We make lifting gear for glaziers and plate fitters and sell it through dealers. They are asking for a battery-powered vacuum lifter that hangs from a crane and handles long, narrow panes and other smooth, airtight plates.

1. It is rated for 300 kg with the plate flat and 150 kg with the plate upright.
2. It must take plates as small as 350 mm wide and 1,500 mm long.
3. One operator must be able to tilt a hanging plate of up to 150 kg between flat and upright, and turn it a quarter turn each way while upright. The push needed is 200 N at most. The plate must stay locked when upright and at each quarter turn, even if it was picked up 50 mm off centre.
4. If any one hose or seal fails, what remains must still hold twice the rated load. EN 13155 applies.
5. Loss of power must not release the plate, which must stay held for at least five minutes. Light and sound must warn the operator before the hold falls below twice the rated load. No single knock may release the plate.
6. It carries its own 12 V supply, good for an eight-hour shift with vacuum being made for a tenth of that time. It recharges from 230 V within 12 hours.
7. It hangs from a single crane hook that needs a clear opening of at least 50 x 75 mm.
8. Without its charger it must fit a crate of 1,800 x 400 x 250 mm inside and weigh no more than 55 kg.
9. It works outdoors, in rain and glass dust.
10. Dealers must be able to change filters and suction seals with ordinary hand tools. Hoses, battery and air fittings should be common trade types.
11. We expect to sell 150 a year.

# The design

**What the loads come to**

A flat plate of 300 kg weighs 2,943 N. With about 45 kg of lifter, the hook carries 345 × 9.81 = 3,400 N. An upright plate weighs 1,472 N. Picked up 50 mm off centre, it turns the lifter with 1,472 × 0.05 = 74 Nm. The lifter's own imbalance adds an estimated 20 Nm, so I design the rotation lock for 150 Nm.

**Four cups in one row**

The 350 mm plate rules out a two-by-two block. Two big cups also lose: with one failed, the other must hold 5,886 N. At 68 kPa, where the alarm sounds, that takes a sealed circle of 332 mm, and the lip round it is wider than the plate.

Four cups on two circuits need 235 mm each, or 267 mm with the plate 50 mm off centre. I seal on 270 mm, which gives 0.0573 m² × 68 kPa = 3,896 N per cup. One circuit then holds a centred flat load 2.6 times. Their lips are 310 mm across and their centres 340 mm apart, so the row is 1,330 mm long on the plate.

One circuit takes the inner pair and the other the outer pair. Pairing by ends would leave the plate hanging 340 mm off centre after a failure.

**A frame that is also the tray**

A closed tube would be stiff but would need separate trays and guards for the equipment. A folded S460MC channel, 210 x 47 x 5 mm, carries the cups below and nearly all the equipment inside. With a centred plate its worst case is the outer pair alone: 1,472 N × 560 mm = 824 Nm at the tilt pin. The section through the pin holes has a modulus of about 4,570 mm³, so it sees 180 MPa.

**Tilt below, rotation above**

The tilt pin crosses the channel 58 mm above the cup lips. A yoke on it carries the rotation bearing and the arm. A 10 mm plate then has its centre 80 mm from the pin, and the most it resists is 1,472 × 0.08 = 118 Nm, or 179 N at the end handle. With the order reversed, the pin would sit above the bearing, some 120 mm from the plate's centre, and the push would reach about 270 N. The price is that a quarter-turned plate must be turned back before it is laid flat.

The pin lies 50 mm to the handle's side of the cups' middle, so a centred flat load presses the yoke onto its stop and does not swing loose. That also raises the pin load. The line of pull passes about 45 mm from the pin and the stop acts about 52 mm from it, so the pin carries 3,400 × (1 + 45/52) = 6.3 kN. Shared evenly by four bronze bushes, that bends the 16 mm pin with 1,575 × 54 / 402 = 212 MPa. At twice the load, 50 mm off centre, it is about 625, so the 42CrMo4 must be tempered to a yield of 750.

Upright, a sprung bar hooks over the yoke's two tips, 267 mm from the pin, where 118 Nm is only 442 N. Ramps under the tips make it catch by itself.

**Turning and locking**

A 66 mm spindle turns in a bronze bush, with a greased bronze wear plate above. Hand speed does not call for rolling bearings. A 16 mm plunger drops into one of three holes on a 119 mm radius, where 150 Nm is 1,260 N. A knob lever lifts it 10 mm.

Pulled under a flat load, that lever would let the rotor plate swing into the hoses. So a steel block welded inside each rail stands about 2 mm under the plate's edge at full tilt and stops it within 2 degrees. A flat 300 kg picked up 50 mm to one side turns it with 2,943 × 0.05 = 147 Nm, or 2.3 kN on one block; that is to be tested.

**An arm with a dropped neck**

The arm is a 60 x 40 x 4 mm tube. Turned right round, it still passes 4 mm above the pump. The eye must lie beyond the outer cup and close to the plate, so the neck drops 35 degrees and brings the eye from 162 to 98 mm above the lips. A centred flat load then hangs atan(90/970) = 5 degrees off level. A straight arm would make it 9 degrees. The eye is 16 mm bar with an opening of 60 x 89 mm, rounded at its tip.

**Air that fails safe**

Each circuit has its own gauge, hand valve, 0.47 litre reservoir, filter and check valve. The circuits meet only at the pump, behind the check valves. Each valve sleeve moves only while a sprung catch is held down, and both valves must be moved to free the plate. A guard bow covers each valve.

One switch per circuit watches the reservoir and calls the pump. Another watches the cups and sounds the buzzer below 68 kPa, so a valve left open also raises the alarm. Pump and alarm have separate fuses.

All equipment rides on the channel, so no hose or cable crosses a joint. A comb holds the lines down between the yoke's lugs, 1.4 mm below the tilt pin.

**Power for a shift**

The 60 W pump draws 5 A. A shift takes 5 × 0.8 h + 0.1 × 8 h = 4.8 Ah, so I fit a sealed 7 Ah battery. A 1 A charger refills it in about 8.4 hours, allowing 20% for losses.

**How 150 a year are made**

- Channel, yoke, arm and latch are laser cut, sawn, bent and welded. Bearing seats are machined after welding, so distortion does not reach them. Powder coat follows.
- The 600 cup plates are sand cast in A356 with draft and machining stock. EPDM seals are moulded onto them.
- Bushes, pin, spindle and plunger are turned.
- Reservoirs are welded from 6061-T6 tube.
- The control box is printed in PA12 and painted, which needs no mould at this volume.
- Pump, valves, gauges, filters, switches, nearly all G1/4 and G1/8 fittings, hoses and battery are bought.

**Building and servicing it**

Cups go under the channel first, then hose supports, valves, reservoirs, pump, battery and control box. The latch, hoses and cables follow. Yoke, arm and spindle are screwed together on the bench, and the tilt pin joins that head to the channel.

Filter bowls draw off along the channel and lift out over the rail. With the arm raised, a straight key reaches all twelve cup screws. A cup comes off after its three screws and its elbow.

**Check against the brief**

1. 300 kg flat, 150 kg upright: to be proof-tested. With all four cups holding, the rotor plate under the arm has the least margin. The leaning pull puts 3,400 × 0.12 = 408 Nm on it, or 135 MPa averaged over its 181 x 10 mm section. At twice the rated load I estimate 316 MPa, or 408 for a plate picked up 50 mm away from the handle, where the lever is 0.155 m. S355 could yield locally there, so the plate is of S460MC, with a yield of 460; this is still to be tested.
2. Smallest plate: met, with lips 310 mm wide over 1,330 mm.
3. Push: about 179 N to tilt a centred plate and 94 / 0.708 = 133 N to turn before friction, to be tested. A plate picked up 50 mm toward the eye has its centre 118 mm from the pin and needs about 264 N to tilt, so there the limit is missed. The end handle must pull out to 1 m from the pin: 174 N, or 185 N for a 36 mm steel plate, whose centre lies 126 mm from the pin. That is to be tested. Its slides and their catch are to be worked out, as it must go back in before a short plate is set down on edge. Locks: met by calculation. 150 Nm, against 94 Nm needed, bends the plunger with 1,260 × 15 / 402 = 47 MPa, and the latch's two 10 mm pivots share 174 / 0.267 = 652 N, or 4 MPa.
4. Twice the load after a failure: met flat by calculation, 2.6 for a centred plate. Picked up 50 mm off centre, one inner cup carries 2,943 × 220 / 340 = 1,904 N. At 60 kPa it would hold only 1.8 times that, so the alarm is set to 68 kPa, where the cup holds 3,896 / 1,904 = 2.05 times. The pump starts at 72 kPa and stops at 77, at some cost in charge. That hold is to be tested, and so is whether a pump that ends at 80 kPa still switches off. Picked up 50 mm to one side, the plate pries at the sealed edges, and a pair holds only 3,896 × 135 / (1,472 × 185) = 1.9 times. That is a miss: the alarm must rise to about 71 kPa, and the pump's start with it. Upright a centred plate also has 2.6, and a quarter-turned one 50 mm off centre 2.05, if rubber grips at a friction of 0.5; wet glass is to be tested. With the inner pair lost, twice the flat load puts about 360 MPa on the channel, or 396 if 50 mm off centre. S355 would yield at 355, so the channel too is of S460MC, with a yield of 460; that is to be tested too. EN 13155 is to be assessed.
5. Power loss: check valves keep the vacuum; five minutes is to be tested. With power on, the warning at 68 kPa, by buzzer and a green lamp going out, is met, as either circuit sounds it while all four cups still hold: 50 mm off centre, an inner cup then carries about 1,904 / 2 = 952 N and holds 4.1 times that. Without power it is missed: there is no back-up cell, so a dead battery, a blown control fuse or the power button silences the buzzer and puts out the lamps. The alarm needs a back-up cell that none of these can cut off while a plate hangs. How it tells a leaking plate from empty cups, so that it falls silent after the shift, is to be worked out. Release by one knock: met, as each valve needs its own catch held and sleeve moved.
6. Shift and recharge: 4.8 of 7 Ah and 8.4 hours, to be tested.
7. Hook opening: met, 60 x 89 mm overall. Across a full 50 mm of width the rounded tip leaves 76 mm of length, so even a square-cornered 50 x 75 mm section passes. An eye 6 mm shorter would leave only 70 mm.
8. Crate: met, 1,613 x 344 x 213 mm. Mass: estimated at 45 to 50 kg, to be weighed.
9. Rain and dust: sealed box, filters and coatings; to be tested. The tilt bushes have grease but no seals, and need them. Battery tabs, breaker studs and charging socket stand bare and need covers.
10. Dealer service: met with a key and a spanner, though a worn seal is changed together with its cup plate. Trade types are missed in places: one tight turn in the hoses needs a moulded bend, and the gauge blocks and the alarm switches' nipples are specially made. Trade parts must replace them, or the buyer be asked to accept them as spares.
11. Volume: met by the processes chosen, at about three lifters and twelve cups a week.

Some rules of use are not enforced by the lifter. Hoisting a flat 300 kg with the latch shut makes the arm a lever of 0.87 m and bends the rotor plate. Pulling the rotation lever between flat and upright, where the blocks do not reach, lets the load turn and can swing the rotor plate into the hoses. Pulling it under a flat load can end the same way: once the rotor plate leans on a block, the plunger stands almost 4 mm off its hole and stays out, so the load can turn as soon as the plate is tilted up. Both belong on a warning label and in dealer training, but the lifter must prevent them: a weight must hold the latch open while the channel lies flat, and a bolt must lock the rotor plate while the yoke is tilted. Both are to be worked out: the weight has to overcome the latch spring, and the bolt may draw only once the latch has caught.

**A plate could still fall from this model**

The model that follows does not yet have the pull-out handle, the alarm's back-up cell and higher setting, the covers and bush seals, the latch weight or the rotor plate's bolt. All hold up its release, and alarm, latch and bolt come first.

design.py (build123d, millimetres) builds the pieces and their assembly, and ends with product, the parts list, where each made piece names the folder of its shop programs. Its other words: bodies: what moves as one, the first standing still; joins: how the copies of a body hold; joints: a tree, each at 0 in the pose drawn; after: joints that move first; holds_by: the pair that keeps a setting, or hand, or load; stops: copies that meet at the end of a range; loops: pins that close a linkage; springs: their two ends; cables: drawn only; order: each copy with the way it comes from, and how far; show: about six seconds of the product at work; along: threaded on before the wire is fixed; beside: lies by the product; bends: pressed aside as the other moves; yearly: how many are made in a year; spec: the ratings, loads, sizes and flows of such a product; drives: what moves each axis; tools: tool points with their payload. Part 1 of 4:

FILE: design.py
"""Crane-hung in-line vacuum lifter: four cups, two circuits, 12 V, 300 kg flat and 150 kg upright.

x runs along the channel toward the end handle, z away from the glass. The cup lips lie at z = 0, the arm turns about x = y = 0.
Circuit A (black hoses) lies on the +y side, circuit B (blue hoses) on the -y side.
"""
from math import atan, atan2, acos, cos, degrees, hypot, radians, sin, tan

from build123d import *


SIDES = (1, -1)
G4, G4_PITCH, G4_CORE = 13.16, 1.337, 11.8  # ISO 228 G1/4
G8, G8_PITCH, G8_CORE = 9.73, 0.907, 8.8  # ISO 228 G1/8
CORE = {3: 2.5, 4: 3.3, 5: 4.2, 6: 5, 8: 6.8, 10: 8.5, G4: G4_CORE, G8: G8_CORE}  # tap drills
PITCH = {3: 0.5, 4: 0.7, 5: 0.8, 6: 1, 8: 1.25, 10: 1.5, G4: G4_PITCH, G8: G8_PITCH}
STUD = {G4: 8, G8: 7}  # lengths of male pipe threads
M4_HOLE = 4.5
LOCK_WASHERS = {4: (4.4, 7.6, 1.8), 6: (6.5, 10.8, 1.8), 8: (8.7, 13.5, 2.5), 10: (10.7, 21, 2.5)}  # DIN 25201 wedge-lock pairs under screws of short grip: bore, outside, height
LOCK_H = {d: size[2] for d, size in LOCK_WASHERS.items()}

# Tilt axis. It lies to the handle's side of the cups' middle, so a flat load presses the yoke against its stop
TILT_X, TILT_Z, TILT_RANGE = 50, 58, 90
PIN_D, PIN_PLAY, PIN_THREAD = 16, 0.1, 10
PIN_RECESS = 0.1  # the pin ends below each rail's face, so its bolts clamp the rails and only the bushes turn on it

# Cups
CUP_D, CUP_PITCH, CUP_H = 310, 340, 33
CUP_X = [(k - 1.5) * CUP_PITCH for k in range(4)]  # centred on the rotation axis, so that a load turns in balance
CUP_PLATE_D, CUP_PLATE_Z, CUP_WEB, CUP_EDGE_H, CUP_EDGE_T, CUP_RIM = 296, 13, 6, 15, 5, 9
CUP_RING = (73, 102)  # radii of the raised ring that carries the screws
CUP_SCREWS = [(-14, -85), (-14, 85), (24, 85)]  # with the arm raised, a straight key reaches all twelve past the equipment
CUP_PORT, CUP_BOSS_D = (-9, -59), 30
CUP_FACE, CUP_RIB, CUP_RIB_RADII, CUP_LIP, CUP_LIP_ROOT = 5, 2, (35, 85, 115), 3, 135  # rubber face, friction ribs and lip
SCREEN_D, SCREEN_T, SCREEN_BARB = 20, 1, 0.7
ELBOW_Z, TWIN_Z, TWIN_PITCH = 60, 66, 18

# Channel, end handle and guards
CHANNEL_L, CHANNEL_W, CHANNEL_H, CHANNEL_T, CHANNEL_R = 1180, 210, 47, 5, 8
CHANNEL_TAPER, CHANNEL_END_H = 170, 27
FLOOR, RAIL_TOP, RAIL_Y = CUP_H + CHANNEL_T, CUP_H + CHANNEL_H, CHANNEL_W / 2
RAIL_IN = RAIL_Y - CHANNEL_T
HANDLE_X, HANDLE_Z, HANDLE_D, HANDLE_WALL = 708, 64, 25, 2
BRACKET_X, BRACKET_T, BRACKET_R, BRACKET_Z = 574, 4, 15, (46, 59)
GUARD_X, GUARD_Z, GUARD_D, GUARD_OUT, GUARD_R = (98, 446), 60, 18, 58, 30

# Yoke
INDEX_Z, INDEX_T, INDEX_W, INDEX_BACK, INDEX_CORNER = 118, 8, 280, -130, 10
INDEX_FRONT = TILT_X - (RAIL_TOP - TILT_Z)  # this edge stands on the rails at full tilt
INDEX_TOP = INDEX_Z + INDEX_T
INDEX_R, INDEX_HOLE = 119, 17
INDEX_LOBES = ((52, 28), (INDEX_FRONT, 70), (INDEX_BACK, 50), (-141, 20))  # under the rotor plate
BAR_T, BAR_TIP, BAR_TIP_Z, BAR_STEP, BAR_HEEL = 8, -221, 111, -210, -194
BAR_LAND, BAR_RELIEF = 15, 2  # each stop is a land far from the tilt pin, and the corner between the two clears the rail
LUG_T, LUG_R, LUG_ROOT, LUG_Y = 8, 15, (-18, 23), (54, RAIL_Y - BAR_T - 8)
LEG_COVER_T = 4
TILT_BUSH_D, TILT_BUSH_FLANGE, TILT_BUSH_FLANGE_T = 20, 25, 2.5
TILT_BUSH_PRESS, ROTATION_BUSH_PRESS = 0.05, 0.09  # pressing closes their bores by 0.04 and 0.08

# Rotation bearing
JOURNAL_D, JOURNAL_PLAY, ROTATION_BUSH_D, THRUST_D, THRUST_T = 66, 0.2, 72, 92, 2
SPINDLE_FLANGE_T, PILOT_D, PILOT_H = 6, 30, 3
SEAT_D, SEAT_T, WEAR_SHEET = THRUST_D + 2, 7, 8  # the index plate is spot-faced to SEAT_T, and the wear plate faced from thicker sheet
END_PLAY = 0.5  # between machined faces only; two coats of powder leave 0.34
DOWEL_X, DOWEL_D, DOWEL_L, DOWEL_HOLE, DOWEL_DEPTH = 24, 6, 12, 5.98, 8
WEAR_T, WEAR_OUTLINE = 6, ((49, 28), (22, 68), (-36, 68), (-70, 36))  # greased; the rotor plate is bare where it runs on it
WEAR_SCREWS = [(-55, 22), (-33, 52), (-33, -52), (-55, -22)]  # clear of the lugs and their welds
SPINDLE_SCREWS = [(sx * 18, sy * 18) for sx in SIDES for sy in SIDES]

# Arm
ROTOR_Z, ROTOR_T = INDEX_TOP + WEAR_T, 10
ROTOR_OUTLINE = ((53, 30, 4), (15, 94, 4), (-36, 94, 20), (-152, 49, 5))
ROTOR_STOP, ROTOR_STOP_X, ROTOR_STOP_Z = (14, 14, 26), TILT_X + ROTOR_Z + ROTOR_T / 2 - TILT_Z, 60  # just under the rotor plate's edge at full tilt, so that it cannot turn into the hoses
ARM_W, ARM_H, ARM_WALL, ARM_R = 60, 40, 4, 6
ARM_Z = ROTOR_Z + ROTOR_T + ARM_H / 2
ARM_TOP = ARM_Z + ARM_H / 2
ARM_END, ARM_KNEE, CAP_SLOPE, NECK_DROP, NECK_END_Z = -58, -644, 25, 35, 88
NECK_L = (ARM_Z - NECK_END_Z) / sin(radians(NECK_DROP))
CAP_T, CAP_L, CAP_SHOULDER = 4, 70, 44
EYE_D, EYE_Z, EYE_TIP, EYE_ROOT = 16, 98, -890, -706
EYE_R = (ARM_W + EYE_D) / 2
EYE_LEG = EYE_ROOT - EYE_TIP - EYE_R - EYE_D / 2
NECK_CAP_T, NECK_CAP_INSET = 3, 2
VENT_X, VENT_D = -207, 4
DRAIN_X, DRAIN_Z, DRAIN_D = -59, -11, 5  # in the far wall, where the hanging arm is lowest
RATING_X, RATING_L, RATING_W, RATING_T = -375, 108, 44, 1
RATING_SCREWS = [(sx * 49, sy * 17) for sx in SIDES for sy in SIDES]

# Rotation lock
COVER_W, COVER_H, COVER_T, COVER_R, COVER_FRONT, COVER_SLOPE, COVER_TAB = 50, 25, 3, 3, -158, 40, 32
COVER_BACK = ARM_END - (ARM_H / 2 + COVER_H) * tan(radians(CAP_SLOPE))
COVER_SCREW_X = -140
COVER_BOSS_D, COVER_BOSS_H = 12, COVER_H - COVER_T
SHAFT_X, SHAFT_Z = -86, ARM_TOP + (COVER_H - COVER_T) / 2
SHAFT_D, SHAFT_END_D, SHAFT_SQUARE, SHAFT_PLAY, CLIP_D = 12, 8, 9, 0.1, 6
PLUNGER_D, PLUNGER_STEM, PLUNGER_PLAY, PLUNGER_LIFT = 16, 12, 0.25, 10
PLUNGER_Z, PLUNGER_NOSE, PLUNGER_SLOT, PLUNGER_CROWN = INDEX_Z - 0.5, 32.5, 12.5, 5.5
CROSS_PIN_D, CROSS_PIN_HOLE, CROSS_PIN_Z = 4, 3.98, SHAFT_Z - PLUNGER_LIFT / 2
PLUNGER_L = CROSS_PIN_Z + PLUNGER_CROWN - PLUNGER_Z
CRANK_T, CRANK_HUB, CRANK_L = 4, 10, 44  # its tip lands 4 mm beyond the hole of the plunger's stem
CRANK_DIP = degrees(atan(PLUNGER_LIFT / 2 / (SHAFT_X + INDEX_R)))
CRANK_HALF = (SHAFT_Z - ARM_TOP - CRANK_L * sin(radians(CRANK_DIP))) / cos(radians(CRANK_DIP))  # its tip stops on the tube and under the cover
LEVER_L, LEVER_T, LEVER_R, LEVER_Y, LEVER_DIP = 68, 6, 9, 32, 5
KNOB_D, KNOB_L = 29, 44
LOCK_SPRING = dict(wire=1.2, outer=15.4, active_coils=6, free_length=42, fitted_length=ARM_TOP - ARM_WALL - PLUNGER_Z - PLUNGER_NOSE)

# Tilt latch
LATCH_X, LATCH_Z, LATCH_SWING, LATCH_STOP_R = -216, 56, 11, 16
LATCH_BAR, LATCH_BAR_X, LATCH_BAR_Z = 14, -220, 119
EAR_T, EAR_X, EAR_Y, EAR_PIVOT_D, EAR_RIM = 6, (-16, 13), RAIL_Y + 1, 10, 5
TENON, TENON_PLAY = 3, 0.3  # the bar enters each ear and is plug welded from outside, so that no bead lies where the hooks catch
LATCH_LEVER_L, LATCH_LEVER_H, LATCH_LEVER_T, LATCH_LEVER_Y = 135, 13, 6, -62
FINGER_L, FINGER_W, FINGER_T, FINGER_Y, FINGER_SLOPE = 32, 28, 4, -27, 45
SPRING_Y, ANCHOR_X, ANCHOR_Y, ANCHOR_Z, ANCHOR_W, ANCHOR_T = -33.5, -128, -40, 86, 20, 5

# Reservoirs with their switches and filters
TANK_L, TANK_W, TANK_WALL, TANK_R, TANK_CAP_T, TANK_Y = 200, 60, 5, 2, 6, 28
FOOT_T, FOOT_W, FOOT_OUT, FOOT_SCREW_OUT = 8, 20, 13, 7
TANK_Z = FLOOR + FOOT_T + TANK_W / 2
TANK_X = {1: 481, -1: -503}  # left ends; all places on a reservoir count from there
TANK_SWITCHES, TANK_PLUG = (58, 138), 28  # pump switch, alarm switch
TANK_FILTER = {1: 135, -1: 116}
TANK_FEET = {1: ((16, -1), (108, 1)), -1: ((16, -1), (184, 1))}  # place, and 1 if the tab points to the rail
TANK_INLET_X, TANK_INLET_Z, TANK_END_PORT_Z = 22, 80, 60
FILTER_Y, FILTER_Z, FILTER_HEAD, FILTER_BOWL_D, FILTER_BOWL_L = 76, 66, 26, 30, 38
ELEMENT_D, ELEMENT_L = 14, 24
CHECK_L, CHECK_CUBE = 40, 22
NIPPLE_HEX, NIPPLE_L = 22, 20
SWITCH_D, SWITCH_RING_D, SWITCH_L, SWITCH_GLAND, SWITCH_GLAND_DIP = 52, 60, 70, 58, 30
SENSE_PORT, SENSE_H, SENSE_ARM, SENSE_SOCKET = 7, 7, 15, 9  # side port of the alarm switch's nipple, and the elbows of the sense tubes

# Gauge blocks, gauges and slide valves
GAUGE_X, GAUGE_Y, GAUGE_D, GAUGE_H, GAUGE_STEM = 226, 73, 55, 22, 10
BLOCK_L, BLOCK_W, BLOCK_H, BLOCK_SCREW_X, BLOCK_BORE = 44, 40, 25, 16, 5
VALVE_Y, VALVE_Z, VALVE_CUBE, VALVE_L, VALVE_TRAVEL = 126, 66, 22, 82, 14
SLEEVE_D, SLEEVE_L, BARREL_D, VALVE_HEX = 26, 46, 16, 11
CATCH_L, CATCH_W, CATCH_H, CATCH_TRAVEL, CATCH_GAP = 9, 5, 6.5, 3.5, 1  # sprung button in the barrel, in the sleeve's way
GROMMET_X, GROMMET_HOLE = 405, 16
THICK, THIN, FINE = (11, 5), (8, 5), (4, 2.5)  # hoses and sense tubes, outside and bore
UNION_L = {THICK: 24, THIN: 22}
SOCKET = 12  # how deep a hose sits in its fitting
REDUCER_COLLAR, REDUCER_BARB = 3, 9

# Comb that holds every line down under the tilt pin, and clips screwed to the floor
COMB_X, COMB_W, COMB_H, COMB_SCREW_Y, FIXING_T = (36, 62), 100, 10.6, 44, 4
LANES = {"loom": -34, "Cup 1 hose": -23.3, "Cup 3 hose": -13.7, "Pump hose B": -4.1, "Reservoir hose B": 5.5, "Sense tube B": 13.1, "Block hose A": 30}
CLIP_W, CLIP_H, CLIP_L, CLIP_T, CLIP_TAB = 19, 11, 10, 1.5, 12
CLIPS = [(-250, -69, 1), (-100, -80.5, 1), (-62, -36.5, -1), (182, -75, 1), (365, -80.5, 1), (445, 69, 1)]  # x, y, and the side of the tab
TIE_W, TIE_T, TIE_GAP = 3.6, 1, 0.3

# Pump
PUMP_X, BUFFER_D, BUFFER_H = 316, 15, 8
PUMP_Z = FLOOR + BUFFER_H
MOTOR_D, MOTOR_END, CASE_W, CASE_H, HEAD_W, HEAD_CROWN_D = 80, -155, 76, 66, 92, 56
PUMP_PORT_Z, PUMP_TOP, PUMP_FOOT_T, PUMP_THROW = 80, 92, 4, 3
MOTOR_LEAD = (-126, 21, 76)
PUMP_FEET = [(x, s * 52) for x in (-54, 29) for s in SIDES]
HEAD_SCREWS = [(sx * 33, sy * 33) for sx in SIDES for sy in SIDES]
TEE_X, TEE_ARM = PUMP_X + HEAD_W / 2 + 12, 26

# Battery, breaker, charging socket and charger
BATTERY_X, BATTERY_Y, BATTERY = -105, 23, (151, 94, 65)  # 12 V 7 Ah case lying on its side
BATTERY_TABS = (-63, (14, 51))  # x, and the two heights of its 6.3 mm tabs
PAD_T, PAD_SQUEEZED = 4, 2.6
CLAMP_T, CLAMP_R, CLAMP_LEG_W, CLAMP_FOOT, CLAMP_FLANGE_L, CLAMP_FLANGE_H = 2, 2, 40, 20, 96, 30
CLAMP_H = PAD_SQUEEZED + BATTERY[2] + CLAMP_T
CLAMP_SCREW_X = BATTERY[0] / 2 + CLAMP_T + 12
SOCKET_X, SOCKET_Y, SOCKET_Z, SOCKET_D = -256, -8, 93, 28  # the plug draws straight out, over the rail and under the latch lever
PLUG_W, PLUG_H = 38, 18
ANGLE_W, ANGLE_FOOT, ANGLE_T, ANGLE_R, ANGLE_CORNER, ANGLE_SCREWS = 42, 56, 4, 4, 20, [(s * 12, 46) for s in SIDES]
ANGLE_H = SOCKET_Z - FLOOR + ANGLE_W / 2
BREAKER_X, BREAKER_Y, BREAKER_SCREW = -238, 70, 22
CHARGER_X, CHARGER_Y, CHARGER = -283, 160, (72, 44, 40)

# Control box
BOX_X, BOX_Y, BOX_L, BOX_W, BOX_H, BOX_WALL, BOX_R, LID_T = 431, -5, 94, 122, 64, 3, 4, 4
GASKET_T, GASKET_SQUEEZED, LID_STOP_D, POST_R = 3, 2, 6, 5.5  # the lid stops on four bosses
LID_TOP = FLOOR + BOX_H + GASKET_SQUEEZED + LID_T
LID_SCREWS = [(sx * 41, sy * 55) for sx in SIDES for sy in SIDES]
BOX_SCREWS, BOX_SEAL_T = [(sx * 26, sy * 49) for sx in SIDES for sy in SIDES], 1
METER_X, METER_D, METER_BEZEL = 13, 52, 61
LAMP_X, LAMP_Y, LAMP_D, BUTTON_X, BUTTON_D = -21, 37, 16, -29, 12
ENTRY_X, ENTRY_Z, ENTRY_L, ENTRY_H = 9, 19, 42, 22  # window for the cable entry
BUZZER_X, BUZZER_Z, BUZZER_D = 22, 47, 16
BOARD_L, BOARD_W, BOARD_T, BOARD_Y, BOSS_H = 80, 72, 1.6, 6, 8
BOARD_SCREWS = [(sx * 35, sy * 31) for sx in SIDES for sy in SIDES]
BOARD_Z = FLOOR + BOX_WALL + BOSS_H

UP, DOWN, EAST, WEST, FAR, NEAR = (0, 0, 1), (0, 0, -1), (1, 0, 0), (-1, 0, 0), (0, 1, 0), (0, -1, 0)


# ---------------------------------------------------------------- features
def outline(corners):
    """A sketch through (x, y) corners; a third number rounds that corner."""
    with BuildSketch() as sketch:
        with BuildLine():
            Polyline(*[c[:2] for c in corners], close=True)
        make_face()
        for corner in corners:
            if len(corner) > 2:
                fillet(sketch.vertices().sort_by_distance((*corner[:2], 0))[0], corner[2])
    return sketch.sketch


def mirrored(half):
    """Corners on the +y side, followed by their mirror images."""
    return [*half, *[(c[0], -c[1], *c[2:]) for c in reversed(half)]]


def along(origin, way):
    return Plane(origin=origin, z_dir=way)


def turned(profile, at=Plane.XY, mode=Mode.ADD):
    """Revolves (radius, height) corners about the normal of a plane."""
    revolve(at.location * Plane.XZ.location * outline(profile), Axis(at.origin, at.z_dir), mode=mode)


def rod(d, start, way, length, mode=Mode.ADD):
    with Locations(along(start, way)):
        Cylinder(d / 2, length, align=(Align.CENTER, Align.CENTER, Align.MIN), mode=mode)


def bore(d, start, way, length):
    rod(d, start, way, length, Mode.SUBTRACT)


def hexagon(flats, start, way, length, mode=Mode.ADD):
    with BuildSketch(along(start, way)) as sketch:
        RegularPolygon(flats / 2, 6, major_radius=False)
    extrude(along(start, way) * sketch.sketch_local, length, dir=way, mode=mode)


def block(x, y, z, r=0, mode=Mode.ADD):
    """A box between pairs of coordinates, its upright edges rounded."""
    corners = [(a, b, r) if r else (a, b) for a, b in ((x[0], y[0]), (x[1], y[0]), (x[1], y[1]), (x[0], y[1]))]
    extrude(Pos(0, 0, z[0]) * outline(corners), z[1] - z[0], dir=UP, mode=mode)


def both(size):
    return -size / 2, size / 2


def hole(at, way, d, depth, **more):
    return dict(at=at, along=way, d=d, depth=depth, **more)


def tapped(at, way, size, depth, thread=None):
    """A tapped hole; without a thread length it goes through a wall of that depth."""
    if thread:
        return hole(at, way, CORE[size], depth, tap=size, pitch=PITCH[size], tap_depth=thread)
    return hole(at, way, CORE[size], depth, tap=size, pitch=PITCH[size], tap_depth=depth, through=True)


def reamed(at, way, d, depth):
    return hole(at, way, round(d - 0.2, 1), depth, ream=d, through=True)


def drill(holes):
    for h in holes:
        r, depth = h.get("ream", h["d"]) / 2, h["depth"]
        if "countersink" in h:
            mouth = [(h["countersink"] / 2, 0), (r, h["countersink"] / 2 - r)]
        elif "tap" in h and h["tap_depth"] < depth:
            mouth = [(h["tap"] / 2, 0), (h["tap"] / 2, h["tap_depth"]), (r, h["tap_depth"])]
        else:
            r = h.get("tap", 2 * r) / 2
            mouth = [(r, 0)]
        point = 0 if h.get("through") else r / tan(radians(h.get("angle", 118) / 2))
        turned([(0, 0), *mouth, (r, depth), (0, depth + point)], along(h["at"], h["along"]), Mode.SUBTRACT)


def tangent(point, centre, r, hand):
    """Where a line from a point touches a circle."""
    dx, dy = point[0] - centre[0], point[1] - centre[1]
    a = atan2(dy, dx) + hand * acos(r / hypot(dx, dy))
    return centre[0] + r * cos(a), centre[1] + r * sin(a)


def polar(r, angle):
    return r * cos(radians(angle)), r * sin(radians(angle))


def bends(points, radius, least=0):
    """Straights (start, end) and arcs (start, middle, end) through the corners of a hose or cable run; no arc is tighter than least."""
    points = [Vector(p) for p in points]
    legs = [b - a for a, b in zip(points, points[1:])]
    halves = [0, *[tan(radians(a.get_angle(b)) / 2) for a, b in zip(legs, legs[1:])], 0]
    room = [(leg.length - 0.5) / (a + b) if a + b else radius for leg, a, b in zip(legs, halves, halves[1:])]
    runs, start = [], points[0]
    for k in range(1, len(points) - 1):
        r, into, out = min(radius, room[k - 1], room[k]), legs[k - 1].normalized(), legs[k].normalized()
        assert r >= least, f"no room for the bend at {points[k]}"
        a, b = points[k] - into * r * halves[k], points[k] + out * r * halves[k]
        runs += [(start, a), (a, points[k] + (out - into).normalized() * r * (hypot(1, halves[k]) - 1), b)]
        start = b
    return runs + [(start, points[-1])]


# ---------------------------------------------------------------- channel
TANK_SCREWS = [(TANK_X[s] + x, s * (TANK_Y + tab * (TANK_W / 2 + FOOT_SCREW_OUT))) for s in SIDES for x, tab in TANK_FEET[s]]
CLAMP_SCREWS = [(BATTERY_X + s * CLAMP_SCREW_X, BATTERY_Y) for s in SIDES]
ANGLE_PLACES = [(SOCKET_X + x, SOCKET_Y + y) for x, y in ANGLE_SCREWS]
BUFFER_PLACES = [(PUMP_X + x, y) for x, y in PUMP_FEET]
BOX_PLACES = [(BOX_X + x, BOX_Y + y) for x, y in BOX_SCREWS]
BREAKER_PLACES = [(BREAKER_X + s * BREAKER_SCREW, BREAKER_Y) for s in SIDES]
CLIP_SCREW_Y = CLIP_W / 2 + CLIP_T + CLIP_TAB / 2
LINE_SCREWS = [*[(sum(COMB_X) / 2, s * COMB_SCREW_Y) for s in SIDES], *[(x, y + tab * CLIP_SCREW_Y) for x, y, tab in CLIPS]]
CUP_PLACES = [(cx + x, y) for cx in CUP_X for x, y in CUP_SCREWS]
PORT_PLACES = [(cx + CUP_PORT[0], CUP_PORT[1]) for cx in CUP_X]
FLOOR_CUTS = [(x, y, 20) for x, y in PORT_PLACES]
RAIL_CUTS = [*[(x, GUARD_Z, 9) for x in GUARD_X], *[(GAUGE_X + s * BLOCK_SCREW_X, VALVE_Z, 5.5) for s in SIDES], (GAUGE_X, VALVE_Z, 14),
             (GROMMET_X, VALVE_Z, GROMMET_HOLE), (LATCH_X, LATCH_Z + LATCH_STOP_R, 6.6)]
CHANNEL_HOLES = [
    *[reamed((TILT_X, s * RAIL_Y, TILT_Z - CUP_H), (0, -s, 0), PIN_D, CHANNEL_T) for s in SIDES],
    *[hole((LATCH_X, s * RAIL_Y, LATCH_Z - CUP_H), (0, -s, 0), 8.1, CHANNEL_T, through=True) for s in SIDES],
    *[hole((x, y, CHANNEL_T), DOWN, 9, CHANNEL_T, through=True) for x, y in CUP_PLACES],
    *[tapped((x, y, CHANNEL_T), DOWN, 4, CHANNEL_T) for x, y in TANK_SCREWS + CLAMP_SCREWS + ANGLE_PLACES + BUFFER_PLACES + BOX_PLACES + BREAKER_PLACES + LINE_SCREWS]]
CHANNEL_ENDS = (TILT_X - CHANNEL_L / 2, TILT_X + CHANNEL_L / 2)


def u_section(width, height, t, r):
    """A folded U, open toward +y, its outer floor on the x axis."""
    w = width / 2
    return outline([(-w, height), (-w, 0, r + t), (w, 0, r + t), (w, height), (w - t, height), (w - t, t, r), (t - w, t, r), (t - w, height)])


def make_channel():
    left, right = CHANNEL_ENDS
    with BuildPart() as channel:
        extrude(Plane.YZ.offset(left) * u_section(CHANNEL_W, CHANNEL_H, CHANNEL_T, CHANNEL_R), CHANNEL_L, dir=EAST)
        for end, inward in ((left, 1), (right, -1)):
            taper = outline([(end, CHANNEL_END_H), (end + inward * CHANNEL_TAPER, CHANNEL_H), (end, CHANNEL_H)])
            extrude(Plane.XZ * taper, RAIL_Y, both=True, mode=Mode.SUBTRACT)
        for x, y, d in FLOOR_CUTS:
            bore(d, (x, y, 0), UP, CHANNEL_T)
        for x, z, d in RAIL_CUTS:
            bore(d, (x, -RAIL_Y, z - CUP_H), FAR, CHANNEL_W)
        drill(CHANNEL_HOLES)
    return channel.part


def make_handle_bracket():
    low, high = [(BRACKET_X - HANDLE_X, z - HANDLE_Z) for z in BRACKET_Z]
    heel = (CHANNEL_ENDS[1] - HANDLE_X, low[1])
    with BuildPart() as bracket:
        extrude(outline([(*low, 3), heel, tangent(heel, (0, 0), BRACKET_R, 1), tangent(high, (0, 0), BRACKET_R, -1), (*high, 3)]), BRACKET_T, dir=UP)
        rod(2 * BRACKET_R, (0, 0, 0), UP, BRACKET_T)
        bore(4, (0, 0, 0), UP, BRACKET_T)  # vents the handle
    return bracket.part


def make_handle():
    with BuildPart() as handle:
        rod(HANDLE_D, (0, 0, 0), UP, CHANNEL_W)
        bore(HANDLE_D - 2 * HANDLE_WALL, (0, 0, 0), UP, CHANNEL_W)
    return handle.part


def make_rotor_stop():
    length, width, height = ROTOR_STOP
    with BuildPart() as stop:  # its origin lies on the rail's inner face
        block(both(length), (-width, 0), (0, height))
    return stop.part


GUARD_SPAN = GUARD_X[1] - GUARD_X[0]
GUARD_HOLES = [tapped((s * GUARD_SPAN / 2, 0, 0), FAR, 8, 18, 15) for s in SIDES]


def make_guard():
    w = GUARD_SPAN / 2
    with BuildPart() as guard:
        with BuildLine():
            FilletPolyline((-w, 0), (-w, GUARD_OUT), (w, GUARD_OUT), (w, 0), radius=GUARD_R)
        with BuildSketch(along((-w, 0, 0), FAR)):
            Circle(GUARD_D / 2)
        sweep()
        drill(GUARD_HOLES)
    return guard.part


# ---------------------------------------------------------------- cups
CUP_PLATE_H = CUP_H - CUP_PLATE_Z
CUP_HOLES = [*[dict(tapped((x, y, CUP_PLATE_H), DOWN, 8, 16.5, 14.5), angle=140) for x, y in CUP_SCREWS], tapped((*CUP_PORT, CUP_PLATE_H), DOWN, G4, CUP_PLATE_H + 1, 12)]


def cup_casting(stock=0):
    """The cup plate as cast, with draft, and machining stock on its ring and on the boss of its port."""
    r, boss, (inner, outer), top = CUP_PLATE_D / 2, CUP_BOSS_D / 2, CUP_RING, CUP_PLATE_H + stock
    lean, more = (CUP_PLATE_H - CUP_WEB) * tan(radians(5)), stock * tan(radians(5))
    port = Vector(CUP_PORT)
    with BuildPart() as casting:
        turned([(0, 0), (r, 0), (r - 0.5, CUP_EDGE_H), (r - CUP_EDGE_T, CUP_EDGE_H), (r - CUP_EDGE_T - 0.5, CUP_WEB, 2), (outer + lean, CUP_WEB, 4), (outer - more, top), (0, top)])
        with BuildSketch(Plane.XY.offset(top)) as well:  # inside the ring, round the boss
            Circle(inner + more)
            with Locations(port + port.normalized() * boss / 2):
                SlotCenterToCenter(boss, 2 * (boss - more), degrees(atan2(port.Y, port.X)), mode=Mode.SUBTRACT)
            fillet(well.vertices().sort_by_distance(port * 2)[:2], 8)
        extrude(amount=CUP_WEB - top, taper=5, mode=Mode.SUBTRACT)
        fillet(casting.faces().sort_by_distance((0, 0, CUP_WEB))[0].edges(), 4)
    return casting.part


def make_cup_plate():
    with BuildPart() as plate:
        add(cup_casting())
        drill(CUP_HOLES)
    return plate.part


def make_cup_seal():
    r, lip, face, top = CUP_PLATE_D / 2, CUP_D / 2, CUP_PLATE_Z - CUP_FACE, CUP_PLATE_Z + CUP_EDGE_H
    ribs = [c for x in CUP_RIB_RADII for c in ((x - 4, face), (x - 3, face - CUP_RIB), (x + 3, face - CUP_RIB), (x + 4, face))]
    with BuildPart() as seal:
        turned([(0, face), *ribs, (CUP_LIP_ROOT, face, 6), (lip - 4, 0), (lip, 0), (lip - 0.3, CUP_LIP, 1.5), (CUP_LIP_ROOT + 1, face + CUP_LIP + 0.3, 0.8), (r + CUP_RIM - 2, CUP_PLATE_Z - 1),
                (r + CUP_RIM, CUP_PLATE_Z), (r + CUP_RIM - 0.8, top, 4), (r - 0.5, top), (r, CUP_PLATE_Z), (0, CUP_PLATE_Z)])
        for angle in (45, 135):  # air ways across the ribs
            with Locations(Location((0, 0, face - CUP_RIB), (0, 0, angle))):
                Box(2 * CUP_RIB_RADII[-1] + 12, 6, 2 * CUP_RIB, mode=Mode.SUBTRACT)
        bore(SCREEN_D - 2 * SCREEN_BARB, (*CUP_PORT, 0), UP, CUP_PLATE_Z)
        bore(SCREEN_D, (*CUP_PORT, CUP_PLATE_Z), DOWN, SCREEN_T)
    return seal.part


# ---------------------------------------------------------------- yoke
INDEX_PLACES = [(0, INDEX_R), (-INDEX_R, 0), (0, -INDEX_R)]
INDEX_HOLES = [*[hole((x, y, INDEX_T), DOWN, INDEX_HOLE, INDEX_T, through=True) for x, y in INDEX_PLACES], *[tapped((x, y, INDEX_T), DOWN, 5, INDEX_T) for x, y in WEAR_SCREWS]]
LEAD_IN = 0.5


def make_index_plate():
    with BuildPart() as plate:
        extrude(outline(mirrored([*INDEX_LOBES[:2], (INDEX_FRONT, INDEX_W / 2, 2), (INDEX_BACK, INDEX_W / 2, INDEX_CORNER), *INDEX_LOBES[2:]])), INDEX_T, dir=UP)
        r, seat = ROTATION_BUSH_D / 2, INDEX_T - SEAT_T
        turned([(0, 0), (SEAT_D / 2, 0), (SEAT_D / 2, seat), (r + LEAD_IN, seat), (r, seat + LEAD_IN), (r, INDEX_T), (0, INDEX_T)], mode=Mode.SUBTRACT)
        drill(INDEX_HOLES)
    return plate.part


def make_side_bar():
    top, tip = INDEX_Z - RAIL_TOP, BAR_TIP_Z - RAIL_TOP
    with BuildPart() as bar:
        extrude(outline([(INDEX_FRONT - BAR_RELIEF, BAR_RELIEF), (INDEX_FRONT, top - BAR_LAND), (INDEX_FRONT, top), (BAR_STEP, top, 2), (BAR_STEP, tip, 2),
                         (BAR_TIP, tip), (BAR_TIP, tip - 4), (BAR_HEEL, 0), (BAR_HEEL + BAR_LAND, 0)]), BAR_T, dir=UP)
    return bar.part


LUG_CORNERS = [(x - TILT_X, INDEX_Z - TILT_Z) for x in LUG_ROOT]
LUG_TOE = tangent(LUG_CORNERS[1], (0, 0), LUG_R, -1)
LUG_SLOPE = degrees(atan2(LUG_CORNERS[1][1] - LUG_TOE[1], LUG_CORNERS[1][0] - LUG_TOE[0]))
LEG_COVER_L = round(hypot(LUG_CORNERS[1][1] - LUG_TOE[1], LUG_CORNERS[1][0] - LUG_TOE[0]) - LEG_COVER_T * abs(1 / tan(radians(LUG_SLOPE))) - 0.5)
LEG_COVER_W = LUG_Y[1] + LUG_T - LUG_Y[0]
LUG_HOLES = [reamed((0, 0, LUG_T), DOWN, TILT_BUSH_D, LUG_T)]


def make_lug():
    with BuildPart() as lug:
        extrude(outline([LUG_CORNERS[0], tangent(LUG_CORNERS[0], (0, 0), LUG_R, 1), LUG_TOE, LUG_CORNERS[1]]), LUG_T, dir=UP)
        rod(2 * LUG_R, (0, 0, 0), UP, LUG_T)
        drill(LUG_HOLES)
    return lug.part


def make_leg_cover():
    with BuildPart() as cover:
        block((0, LEG_COVER_L), both(LEG_COVER_W), (0, LEG_COVER_T))
    return cover.part


def bush_section(bore_d, d, press, flange_d, flange_t, length):
    """A flanged bush that stands on its flange, with lead-ins; d is the seat that it is pressed into."""
    a, b, top = bore_d / 2, (d + press) / 2, flange_t + length
    return [(a + LEAD_IN, 0), (flange_d / 2, 0), (flange_d / 2, flange_t), (b, flange_t), (b, top - LEAD_IN), (b - LEAD_IN, top), (a + LEAD_IN, top), (a, top - LEAD_IN), (a, LEAD_IN)]


TILT_BUSH = bush_section(PIN_D, TILT_BUSH_D, TILT_BUSH_PRESS, TILT_BUSH_FLANGE, TILT_BUSH_FLANGE_T, LUG_T)
ROTATION_BUSH = bush_section(JOURNAL_D, ROTATION_BUSH_D, ROTATION_BUSH_PRESS, THRUST_D, THRUST_T, SEAT_T - 0.3)


def make_tilt_bush():
    with BuildPart() as bush:
        turned(TILT_BUSH)
    return bush.part


def make_rotation_bush():
    with BuildPart() as bush:
        turned(ROTATION_BUSH)
    return bush.part


PIN_L = CHANNEL_W - 2 * PIN_RECESS
PIN_HOLES = [tapped((0, 0, z), way, PIN_THREAD, 26, 21) for z, way in ((0, UP), (PIN_L, DOWN))]


def make_tilt_pin():
    r = (PIN_D - PIN_PLAY) / 2
    with BuildPart() as pin:
        turned([(0, 0), (r - LEAD_IN, 0), (r, LEAD_IN), (r, PIN_L - LEAD_IN), (r - LEAD_IN, PIN_L), (0, PIN_L)])
        drill(PIN_HOLES)
    return pin.part


WEAR_SINK = 0.6
WEAR_HOLES = [hole((x, y, WEAR_T), DOWN, 5.5, WEAR_T, through=True, countersink=11.2 + 2 * WEAR_SINK) for x, y in WEAR_SCREWS]


def make_wear_plate():
    with BuildPart() as plate:
        extrude(outline(mirrored([(*c, 6) for c in WEAR_OUTLINE])), WEAR_T, dir=UP)
        bore(JOURNAL_D + 1, (0, 0, 0), UP, WEAR_T)
        drill(WEAR_HOLES)
    return plate.part


# ---------------------------------------------------------------- arm
THRUST_Z = INDEX_TOP - SEAT_T - THRUST_T
SPINDLE_Z = THRUST_Z - END_PLAY - SPINDLE_FLANGE_T
SPINDLE_H = ROTOR_Z - SPINDLE_Z
SPINDLE_HOLES = [*[tapped((x, y, SPINDLE_H), DOWN, 8, SPINDLE_H + 1, 18) for x, y in SPINDLE_SCREWS], hole((DOWEL_X, 0, SPINDLE_H), DOWN, DOWEL_D - 0.2, DOWEL_DEPTH + 1, ream=DOWEL_HOLE)]
JOURNAL_R, PILOT_R, PILOT_TOP = (JOURNAL_D - JOURNAL_PLAY) / 2, PILOT_D / 2 - 0.05, SPINDLE_H + PILOT_H - 0.5
SPINDLE = [(0, 0), (THRUST_D / 2 - LEAD_IN, 0), (THRUST_D / 2, LEAD_IN), (THRUST_D / 2, SPINDLE_FLANGE_T), (JOURNAL_R, SPINDLE_FLANGE_T), (JOURNAL_R, SPINDLE_H - 1),
           (JOURNAL_R - 1, SPINDLE_H), (PILOT_R, SPINDLE_H), (PILOT_R, PILOT_TOP - LEAD_IN), (PILOT_R - LEAD_IN, PILOT_TOP), (0, PILOT_TOP)]


def make_spindle():
    with BuildPart() as spindle:
        turned(SPINDLE)
        drill(SPINDLE_HOLES)
    return spindle.part


ROTOR_HOLES = [*[hole((x, y, ROTOR_T), DOWN, 9, ROTOR_T, through=True, countersink=17.92) for x, y in SPINDLE_SCREWS],
               hole((DOWEL_X, 0, 0), UP, DOWEL_D + 0.2, DOWEL_L - DOWEL_DEPTH + 1.5, countersink=DOWEL_D + 1.2), reamed((-INDEX_R, 0, 0), UP, PLUNGER_D, ROTOR_T)]


def make_rotor_plate():
    with BuildPart() as plate:
        extrude(outline(mirrored(ROTOR_OUTLINE)), ROTOR_T, dir=UP)
        r = PILOT_D / 2
        turned([(0, 0), (r + LEAD_IN, 0), (r, LEAD_IN), (r, PILOT_H), (0, PILOT_H)], mode=Mode.SUBTRACT)
        drill(ROTOR_HOLES)
    return plate.part


def box_tube(w, h, wall, r, start, end, start_bevel=0, end_bevel=0):
    """A length of rectangular tube along x, each end sawn at a bevel."""
    with BuildSketch() as section:
        RectangleRounded(w, h, r)
        RectangleRounded(w - 2 * wall, h - 2 * wall, r - wall, mode=Mode.SUBTRACT) if r > wall else Rectangle(w - 2 * wall, h - 2 * wall, mode=Mode.SUBTRACT)
    extrude(Plane.YZ.offset(start - h) * section.sketch, end - start + 2 * h, dir=EAST)
    a, b = h / 2 * tan(radians(start_bevel)), h / 2 * tan(radians(end_bevel))
    sides = outline([(start - 2 * a, -h), (end - 2 * b, -h), (end + 2 * b, h), (start + 2 * a, h)])
    extrude(Plane.XZ * sides, w, both=True, mode=Mode.INTERSECT)


ARM_HOLES = [hole((-INDEX_R, 0, -ARM_H / 2), UP, PLUNGER_D + 2, ARM_WALL, through=True), hole((-INDEX_R, 0, ARM_H / 2), DOWN, PLUNGER_STEM, ARM_WALL, through=True),
             hole((VENT_X, 0, ARM_H / 2), DOWN, VENT_D, ARM_WALL, through=True), hole((DRAIN_X, ARM_W / 2, DRAIN_Z), NEAR, DRAIN_D, ARM_WALL, through=True),
             *[tapped((RATING_X + x, y, ARM_H / 2), DOWN, 3, ARM_WALL) for x, y in RATING_SCREWS]]
ARM_CUTS = (ARM_KNEE, ARM_END, -NECK_DROP / 2, -CAP_SLOPE)
NECK_CUTS = (-NECK_L, 0, NECK_DROP - 90, NECK_DROP / 2)


def make_arm_tube():
    with BuildPart() as tube:
        box_tube(ARM_W, ARM_H, ARM_WALL, ARM_R, *ARM_CUTS)
        drill(ARM_HOLES)
    return tube.part


def make_neck():
    with BuildPart() as neck:
        box_tube(ARM_W, ARM_H, ARM_WALL, ARM_R, *NECK_CUTS)
    return neck.part


def make_neck_cap():
    with BuildPart() as cap:  # keeps rain out of the hanging arm
        block(both(round(ARM_H / sin(radians(NECK_DROP))) - 2 * NECK_CAP_INSET), both(ARM_W - 2 * NECK_CAP_INSET), (0, NECK_CAP_T), ARM_R - NECK_CAP_INSET)
    return cap.part


def make_arm_cap():
    with BuildPart() as cap:
        extrude(outline(mirrored([(0, ARM_W / 2), (CAP_SHOULDER, ARM_W / 2), (CAP_SHOULDER + 6, COVER_W / 2), (CAP_L, COVER_W / 2, 5)])), CAP_T, dir=UP)
    return cap.part


def make_eye():
    with BuildPart() as eye:
        with BuildLine():
            Line((EYE_LEG, EYE_R), (0, EYE_R))
            ThreePointArc((0, EYE_R), (-EYE_R, 0), (0, -EYE_R))
            Line((0, -EYE_R), (EYE_LEG, -EYE_R))
        with BuildSketch(along((EYE_LEG, EYE_R, 0), WEST)):
            Circle(EYE_D / 2)
        sweep()
    return eye.part


def make_rating_plate():
    with BuildPart() as plate:
        block(both(RATING_L), both(RATING_W), (0, RATING_T), 2)
        for x, y in RATING_SCREWS:
            bore(3.4, (x, y, 0), UP, RATING_T)
    return plate.part


# ---------------------------------------------------------------- rotation lock
COVER_WALL_H = COVER_H - COVER_T - COVER_R
COVER_WALL = [(COVER_BACK, COVER_WALL_H), (COVER_BACK + (COVER_T + COVER_R) * tan(radians(CAP_SLOPE)), COVER_WALL_H), (COVER_BACK + COVER_H * tan(radians(CAP_SLOPE)), 0),
              (COVER_FRONT - 29, 0), (COVER_FRONT - 29, 2.5), (COVER_FRONT - 9, COVER_WALL_H), (COVER_FRONT, COVER_WALL_H)]
COVER_HOLES = [reamed((SHAFT_X, s * COVER_W / 2, SHAFT_Z - ARM_TOP), (0, -s, 0), d, COVER_T) for s, d in ((-1, SHAFT_D), (1, SHAFT_END_D))]
COVER_TOP_W, COVER_TAB_W = COVER_W - 2 * (COVER_T + COVER_R), COVER_W - 2 * COVER_T - 1


def make_lock_cover():
    roof = Plane((COVER_FRONT, 0, COVER_H), x_dir=NEAR, z_dir=EAST)
    knee = Axis((COVER_FRONT, 0, COVER_WALL_H), NEAR)
    with BuildPart() as cover:
        extrude(roof * u_section(COVER_W, COVER_H, COVER_T, COVER_R), COVER_BACK - COVER_FRONT, dir=EAST)
        for s in SIDES:
            extrude(Plane.XZ.offset(s * COVER_W / 2) * outline(COVER_WALL[1:-1]), COVER_T, dir=(0, s, 0))
        edge = roof * outline([(-COVER_TOP_W / 2, 0), (COVER_TOP_W / 2, 0), (COVER_TOP_W / 2, COVER_T), (-COVER_TOP_W / 2, COVER_T)])
        revolve(edge, knee, COVER_SLOPE)
        tab = roof * outline([(-COVER_TAB_W / 2, 0), (COVER_TAB_W / 2, 0), (COVER_TAB_W / 2, COVER_T), (-COVER_TAB_W / 2, COVER_T)])
        extrude(tab.rotate(knee, COVER_SLOPE), COVER_TAB, dir=(-cos(radians(COVER_SLOPE)), 0, -sin(radians(COVER_SLOPE))))
        bore(6.6, (COVER_SCREW_X, 0, COVER_H), DOWN, COVER_T)
        drill(COVER_HOLES)
    return cover.part


COVER_BOSS_HOLES = [tapped((0, 0, COVER_BOSS_H), DOWN, 6, 15, 12)]


def make_cover_boss():
    with BuildPart() as boss:
        rod(COVER_BOSS_D, (0, 0, 0), UP, COVER_BOSS_H)
        drill(COVER_BOSS_HOLES)
    return boss.part


NOSE_R, STEM_R = (PLUNGER_D - PLUNGER_PLAY) / 2, (PLUNGER_STEM - PLUNGER_PLAY) / 2
PLUNGER = [(0, 0), (NOSE_R - 1, 0), (NOSE_R, 1), (NOSE_R, PLUNGER_NOSE), (STEM_R, PLUNGER_NOSE), (STEM_R, PLUNGER_L - LEAD_IN), (STEM_R - LEAD_IN, PLUNGER_L), (0, PLUNGER_L)]
CLEVIS_W = CRANK_T + 0.5


def make_plunger():
    with BuildPart() as plunger:
        turned(PLUNGER)
        block(both(PLUNGER_D), both(CLEVIS_W), (PLUNGER_L - PLUNGER_SLOT, PLUNGER_L), mode=Mode.SUBTRACT)
        bore(CROSS_PIN_HOLE, (0, -PLUNGER_D, PLUNGER_L - PLUNGER_CROWN), FAR, 2 * PLUNGER_D)
    return plunger.part


def make_crank():
    neck = (-23, CRANK_HALF)
    with BuildPart() as crank:
        extrude(outline(mirrored([tangent(neck, (0, 0), CRANK_HUB, -1), neck, (-CRANK_L, CRANK_HALF)])), CRANK_T, dir=UP)
        rod(2 * CRANK_HUB, (0, 0, 0), UP, CRANK_T)
        with BuildSketch():
            with Locations((-INDEX_R - SHAFT_X, 0)):
                SlotOverall(CROSS_PIN_D + 3, CROSS_PIN_D + 0.2)
        extrude(amount=CRANK_T, mode=Mode.SUBTRACT)
        block(both(SHAFT_SQUARE), both(SHAFT_SQUARE), (0, CRANK_T), mode=Mode.SUBTRACT)
    return crank.part


# Along the shaft from the lever's outer face: collar, big journal, square, small journal, clip groove
SHAFT_COLLAR = LEVER_Y + LEVER_T - COVER_W / 2 - 0.3
SHAFT_MIDDLE = LEVER_Y + LEVER_T
SHAFT_FLATS = (SHAFT_MIDDLE - 5, SHAFT_MIDDLE + 5)
SHAFT_GROOVE, GROOVE_W = SHAFT_MIDDLE + COVER_W / 2 + 0.3, 0.75
SHAFT_L, SHAFT_COLLAR_D = SHAFT_GROOVE + 3, 16
BIG_R, SMALL_R = (SHAFT_D - SHAFT_PLAY) / 2, SHAFT_END_D / 2 - SHAFT_PLAY
SHAFT = [(0, LEVER_T), (SHAFT_COLLAR_D / 2, LEVER_T), (SHAFT_COLLAR_D / 2, SHAFT_COLLAR), (BIG_R, SHAFT_COLLAR), (BIG_R, SHAFT_FLATS[1] - 1), (BIG_R - 1, SHAFT_FLATS[1]),
         (SMALL_R, SHAFT_FLATS[1]), (SMALL_R, SHAFT_L - LEAD_IN), (SMALL_R - LEAD_IN, SHAFT_L), (0, SHAFT_L)]
SHAFT_FLAT = SHAFT_SQUARE - SHAFT_PLAY


def make_lock_shaft():
    with BuildPart() as shaft:
        turned(SHAFT)
        turned([(CLIP_D / 2, SHAFT_GROOVE), (SHAFT_D, SHAFT_GROOVE), (SHAFT_D, SHAFT_GROOVE + GROOVE_W), (CLIP_D / 2, SHAFT_GROOVE + GROOVE_W)], mode=Mode.SUBTRACT)
        with BuildSketch(Plane.XY.offset(SHAFT_FLATS[0])):
            Rectangle(2 * SHAFT_D, 2 * SHAFT_D)
            Rectangle(SHAFT_FLAT, SHAFT_FLAT, mode=Mode.SUBTRACT)
        extrude(amount=SHAFT_FLATS[1] - SHAFT_FLATS[0], mode=Mode.SUBTRACT)
    return shaft.part


LEVER_HOLES = [tapped((-LEVER_L, 0, LEVER_T), DOWN, 6, LEVER_T)]


def make_lock_lever():
    with BuildPart() as lever:
        with BuildSketch():
            with Locations((-LEVER_L / 2, 0)):
                SlotCenterToCenter(LEVER_L, 2 * LEVER_R - 4)
            Circle(LEVER_R + 2)
        extrude(amount=LEVER_T)
        drill(LEVER_HOLES)
    return lever.part


def coil(spring):
    with BuildPart() as tube:
        rod(spring["outer"], (0, 0, 0), UP, spring["fitted_length"])
        bore(spring["outer"] - 2 * spring["wire"], (0, 0, 0), UP, spring["fitted_length"])
    return tube.part


def make_lock_spring():
    return coil(LOCK_SPRING)


# ---------------------------------------------------------------- tilt latch
STOP_HEAD, STOP_PLAY = 10, 0.4
EAR_HOLES = [reamed((0, 0, EAR_T), DOWN, EAR_PIVOT_D, EAR_T)]


def make_latch_ear():
    x, z, mortise = LATCH_BAR_X - LATCH_X, LATCH_BAR_Z - LATCH_Z, (LATCH_BAR + TENON_PLAY) / 2
    slack = degrees(STOP_PLAY / LATCH_STOP_R)
    with BuildPart() as ear:
        block(EAR_X, (-12, z + LATCH_BAR / 2 + EAR_RIM), (0, EAR_T), 3)
        block((x - mortise, x + mortise), (z - mortise, z + mortise), (0, EAR_T), mode=Mode.SUBTRACT)
        with BuildSketch():  # the ends of this slot stop the latch
            with BuildLine(mode=Mode.PRIVATE) as path:
                CenterArc((0, 0), LATCH_STOP_R, 90 - LATCH_SWING + slack, LATCH_SWING - 2 * slack)
            SlotArc(path.wire(), STOP_HEAD + 2 * STOP_PLAY)
        extrude(amount=EAR_T, mode=Mode.SUBTRACT)
        drill(EAR_HOLES)
    return ear.part


def make_latch_bar():
    with BuildPart() as bar:
        block(both(LATCH_BAR), both(LATCH_BAR), (0, 2 * (EAR_Y + TENON)))
    return bar.part

def make_latch_lever():
    h = LATCH_LEVER_H / 2
    with BuildPart() as lever:
        extrude(outline([(0, -h), (0, h), (-LATCH_LEVER_L, h, 4), (-LATCH_LEVER_L, -h, 4)]), LATCH_LEVER_T, dir=UP)
    return lever.part


FINGER_EYE = (FINGER_L - 6, SPRING_Y - FINGER_Y)


def make_latch_finger():
    with BuildPart() as finger:
        extrude(outline(mirrored([(0, FINGER_W / 2), (FINGER_L, FINGER_W / 2, 2)])), FINGER_T, dir=UP)
        bore(4, (*FINGER_EYE, 0), UP, FINGER_T)  # for the spring's hook
    return finger.part


FINGER_AT = Location((LATCH_BAR_X + LATCH_BAR / 2, FINGER_Y, LATCH_BAR_Z - LATCH_BAR / 2 + 4), (0, FINGER_SLOPE, 0))
HOOK = (FINGER_AT * Pos(FINGER_L - 2, FINGER_EYE[1], FINGER_T / 2)).position  # the web between the hole and the finger's end
ANCHOR = Vector(ANCHOR_X, SPRING_Y, ANCHOR_Z)
SPRING_WAY = (ANCHOR - HOOK).normalized()
SPRING_START, SPRING_END = HOOK - SPRING_WAY * 4.1, ANCHOR + SPRING_WAY * 3.7
LATCH_SPRING = dict(wire=1.2, outer=9, active_coils=30, free_length=54, fitted_length=round((SPRING_END - SPRING_START).length, 1))


ANCHOR_HOLES = [tapped((0, 0, ANCHOR_T), DOWN, 5, ANCHOR_T)]


def make_spring_anchor():
    w, foot = ANCHOR_W / 2, FLOOR - ANCHOR_Z
    with BuildPart() as anchor:
        extrude(outline([(-w, foot), (w, foot), (w, w, 6), (-w, w, 6)]), ANCHOR_T, dir=UP)
        drill(ANCHOR_HOLES)
    return anchor.part


def make_latch_spring():
    wire, outer, length = [LATCH_SPRING[size] for size in ("wire", "outer", "fitted_length")]
    r = (outer - wire) / 2
    with BuildPart() as spring:
        rod(outer, (0, 0, outer - wire / 2), UP, length - 2 * outer + wire)
        bore(outer - 2 * wire, (0, 0, 0), UP, length)
        for end, way in ((0, 1), (length, -1)):  # its two hooks
            root, middle = end + way * outer, end + way * outer / 2
            with BuildLine(Plane.XZ) as hook:
                Line((r, root), (r, middle))
                ThreePointArc((r, middle), (0, middle - way * r), (-r, middle))
                Line((-r, middle), (-r, root))
            with BuildSketch(along((r, 0, root), UP)):
                Circle(0.48 * wire)
            sweep(path=hook.wire())
    return spring.part


# ---------------------------------------------------------------- reservoirs and gauge blocks
def tank_holes(side):
    w = TANK_W / 2
    holes = [*[tapped((x, -side * w, 0), (0, side, 0), G4, TANK_WALL) for x in TANK_SWITCHES], tapped((TANK_PLUG, 0, w), DOWN, G4, TANK_WALL),
             tapped((TANK_FILTER[side], side * w, FILTER_Z - TANK_Z), (0, -side, 0), G4, TANK_WALL)]
    return holes + [tapped((TANK_INLET_X, w, TANK_INLET_Z - TANK_Z), NEAR, G4, TANK_WALL)] * (side > 0)


TANK_CUTS = (TANK_CAP_T, TANK_L - TANK_CAP_T)


def tank_tube(side):
    with BuildPart() as tube:
        box_tube(TANK_W, TANK_W, TANK_WALL, TANK_R, *TANK_CUTS)
        drill(tank_holes(side))
    return tube.part


def make_reservoir_a():
    return tank_tube(1)


def make_reservoir_b():
    return tank_tube(-1)


PORT_CAP_HOLES = [tapped((0, TANK_END_PORT_Z - TANK_Z, TANK_CAP_T), DOWN, G4, TANK_CAP_T)]


def make_reservoir_cap(holes=()):
    with BuildPart() as cap:
        block(both(TANK_W), both(TANK_W), (0, TANK_CAP_T), TANK_R)
        drill(holes)
    return cap.part


def make_port_cap():
    return make_reservoir_cap(PORT_CAP_HOLES)


FOOT_HOLES = [hole((0, TANK_W / 2 + FOOT_SCREW_OUT, FOOT_T), DOWN, M4_HOLE, FOOT_T, through=True)]


def make_reservoir_foot():
    with BuildPart() as foot:
        block(both(FOOT_W), (TANK_R - TANK_W / 2, TANK_W / 2 + FOOT_OUT), (0, FOOT_T), 3)
        drill(FOOT_HOLES)
    return foot.part


BLOCK_Y = GAUGE_Y - RAIL_IN  # the block's origin is the middle of the face that lies on the rail
BLOCK_HOLES = [hole((-BLOCK_L / 2, BLOCK_Y, 0), EAST, BLOCK_BORE, BLOCK_L, through=True), *[tapped((s * BLOCK_L / 2, BLOCK_Y, 0), (-s, 0, 0), G8, 10.5, 8.5) for s in SIDES],
               tapped((0, BLOCK_Y, BLOCK_H / 2), DOWN, G8, 11, 8.5), tapped((0, 0, 0), NEAR, G4, 14, 11), hole((0, 0, 0), NEAR, BLOCK_BORE, -BLOCK_Y),
               *[tapped((s * BLOCK_SCREW_X, 0, 0), NEAR, 5, 14, 11) for s in SIDES], tapped((0, BLOCK_Y, -BLOCK_H / 2), UP, 5, BLOCK_H / 2, 6)]


def make_gauge_block():
    with BuildPart() as manifold:
        block(both(BLOCK_L), (-BLOCK_W, 0), both(BLOCK_H))
        drill(BLOCK_HOLES)
    return manifold.part


NIPPLE_RELIEF_D, NIPPLE_RELIEF_W = 11, 2  # ISO 228 G1/4; the relief stays outside the wall, and the thread is set in sealant with the side port down
NIPPLE_HOLES = [tapped((0, 0, NIPPLE_L), DOWN, G4, 14.5, 10), tapped((0, -NIPPLE_HEX / 2, SENSE_PORT), FAR, 5, NIPPLE_HEX / 2, 7.5)]


def make_sense_nipple():
    """Its stud is solid and only carries it on the reservoir: the alarm switch on it sees the cups, through the side port."""
    r, relief = G4 / 2, NIPPLE_RELIEF_D / 2
    with BuildPart() as nipple:
        hexagon(NIPPLE_HEX, (0, 0, NIPPLE_L), DOWN, NIPPLE_L - NIPPLE_RELIEF_W)
        turned([(0, NIPPLE_RELIEF_W), (relief, NIPPLE_RELIEF_W), (relief, 0), (r, 0), (r, 1 - STUD[G4]), (r - 1, -STUD[G4]), (0, -STUD[G4])])
        drill(NIPPLE_HOLES)
    return nipple.part


# ---------------------------------------------------------------- battery mounting and control box
CLAMP_IN = (BATTERY[0] + 1, BATTERY[1] + 1)


def make_battery_clamp():
    t, r, a, top = CLAMP_T, CLAMP_R, CLAMP_IN[0] / 2, CLAMP_H
    half = [(top - t, a, r), (0, a, r + t), (0, a + t + CLAMP_FOOT), (t, a + t + CLAMP_FOOT), (t, a + t, r), (top, a + t, r + t)]
    hat = outline([(c[1], c[0], *c[2:]) for c in mirrored(half)])
    with BuildPart() as clamp:
        extrude(Plane.XZ * hat, CLAMP_LEG_W / 2, both=True)
        flanges = Plane((0, 0, top), x_dir=NEAR, z_dir=EAST) * u_section(CLAMP_IN[1] + 2 * t, CLAMP_FLANGE_H, t, r)
        extrude(flanges, CLAMP_FLANGE_L / 2, both=True)
        for s in SIDES:
            bore(M4_HOLE, (s * CLAMP_SCREW_X, 0, 0), UP, t)
    return clamp.part


def make_battery_pad():
    with BuildPart() as pad:
        block(both(BATTERY[0] - 8), both(BATTERY[1] - 8), (0, PAD_T), 4)
    return pad.part


def make_socket_bracket():
    t, r = ANGLE_T, ANGLE_R
    with BuildPart() as bracket:
        extrude(Plane.YZ * outline([(0, ANGLE_H), (0, 0, r + t), (ANGLE_FOOT, 0), (ANGLE_FOOT, t), (t, t, r), (t, ANGLE_H)]), ANGLE_W / 2, both=True)
        fillet(bracket.edges().filter_by(Axis.Y).group_by(Axis.Z)[-1], ANGLE_CORNER)
        bore(SOCKET_D + 0.5, (0, 0, SOCKET_Z - FLOOR), FAR, t)
        for x, y in ANGLE_SCREWS:
            bore(M4_HOLE, (x, y, 0), UP, t)
    return bracket.part


def box_room():
    """The inside of the box, between its walls and its four corner posts."""
    a, b = BOX_L / 2 - BOX_WALL, BOX_W / 2 - BOX_WALL
    p, q = [size - POST_R for size in LID_SCREWS[0]]
    return outline(mirrored([(a, q, 1), (p, q, 3), (p, b, 1), (-p, b, 1), (-p, q, 3), (-a, q, 1)]))
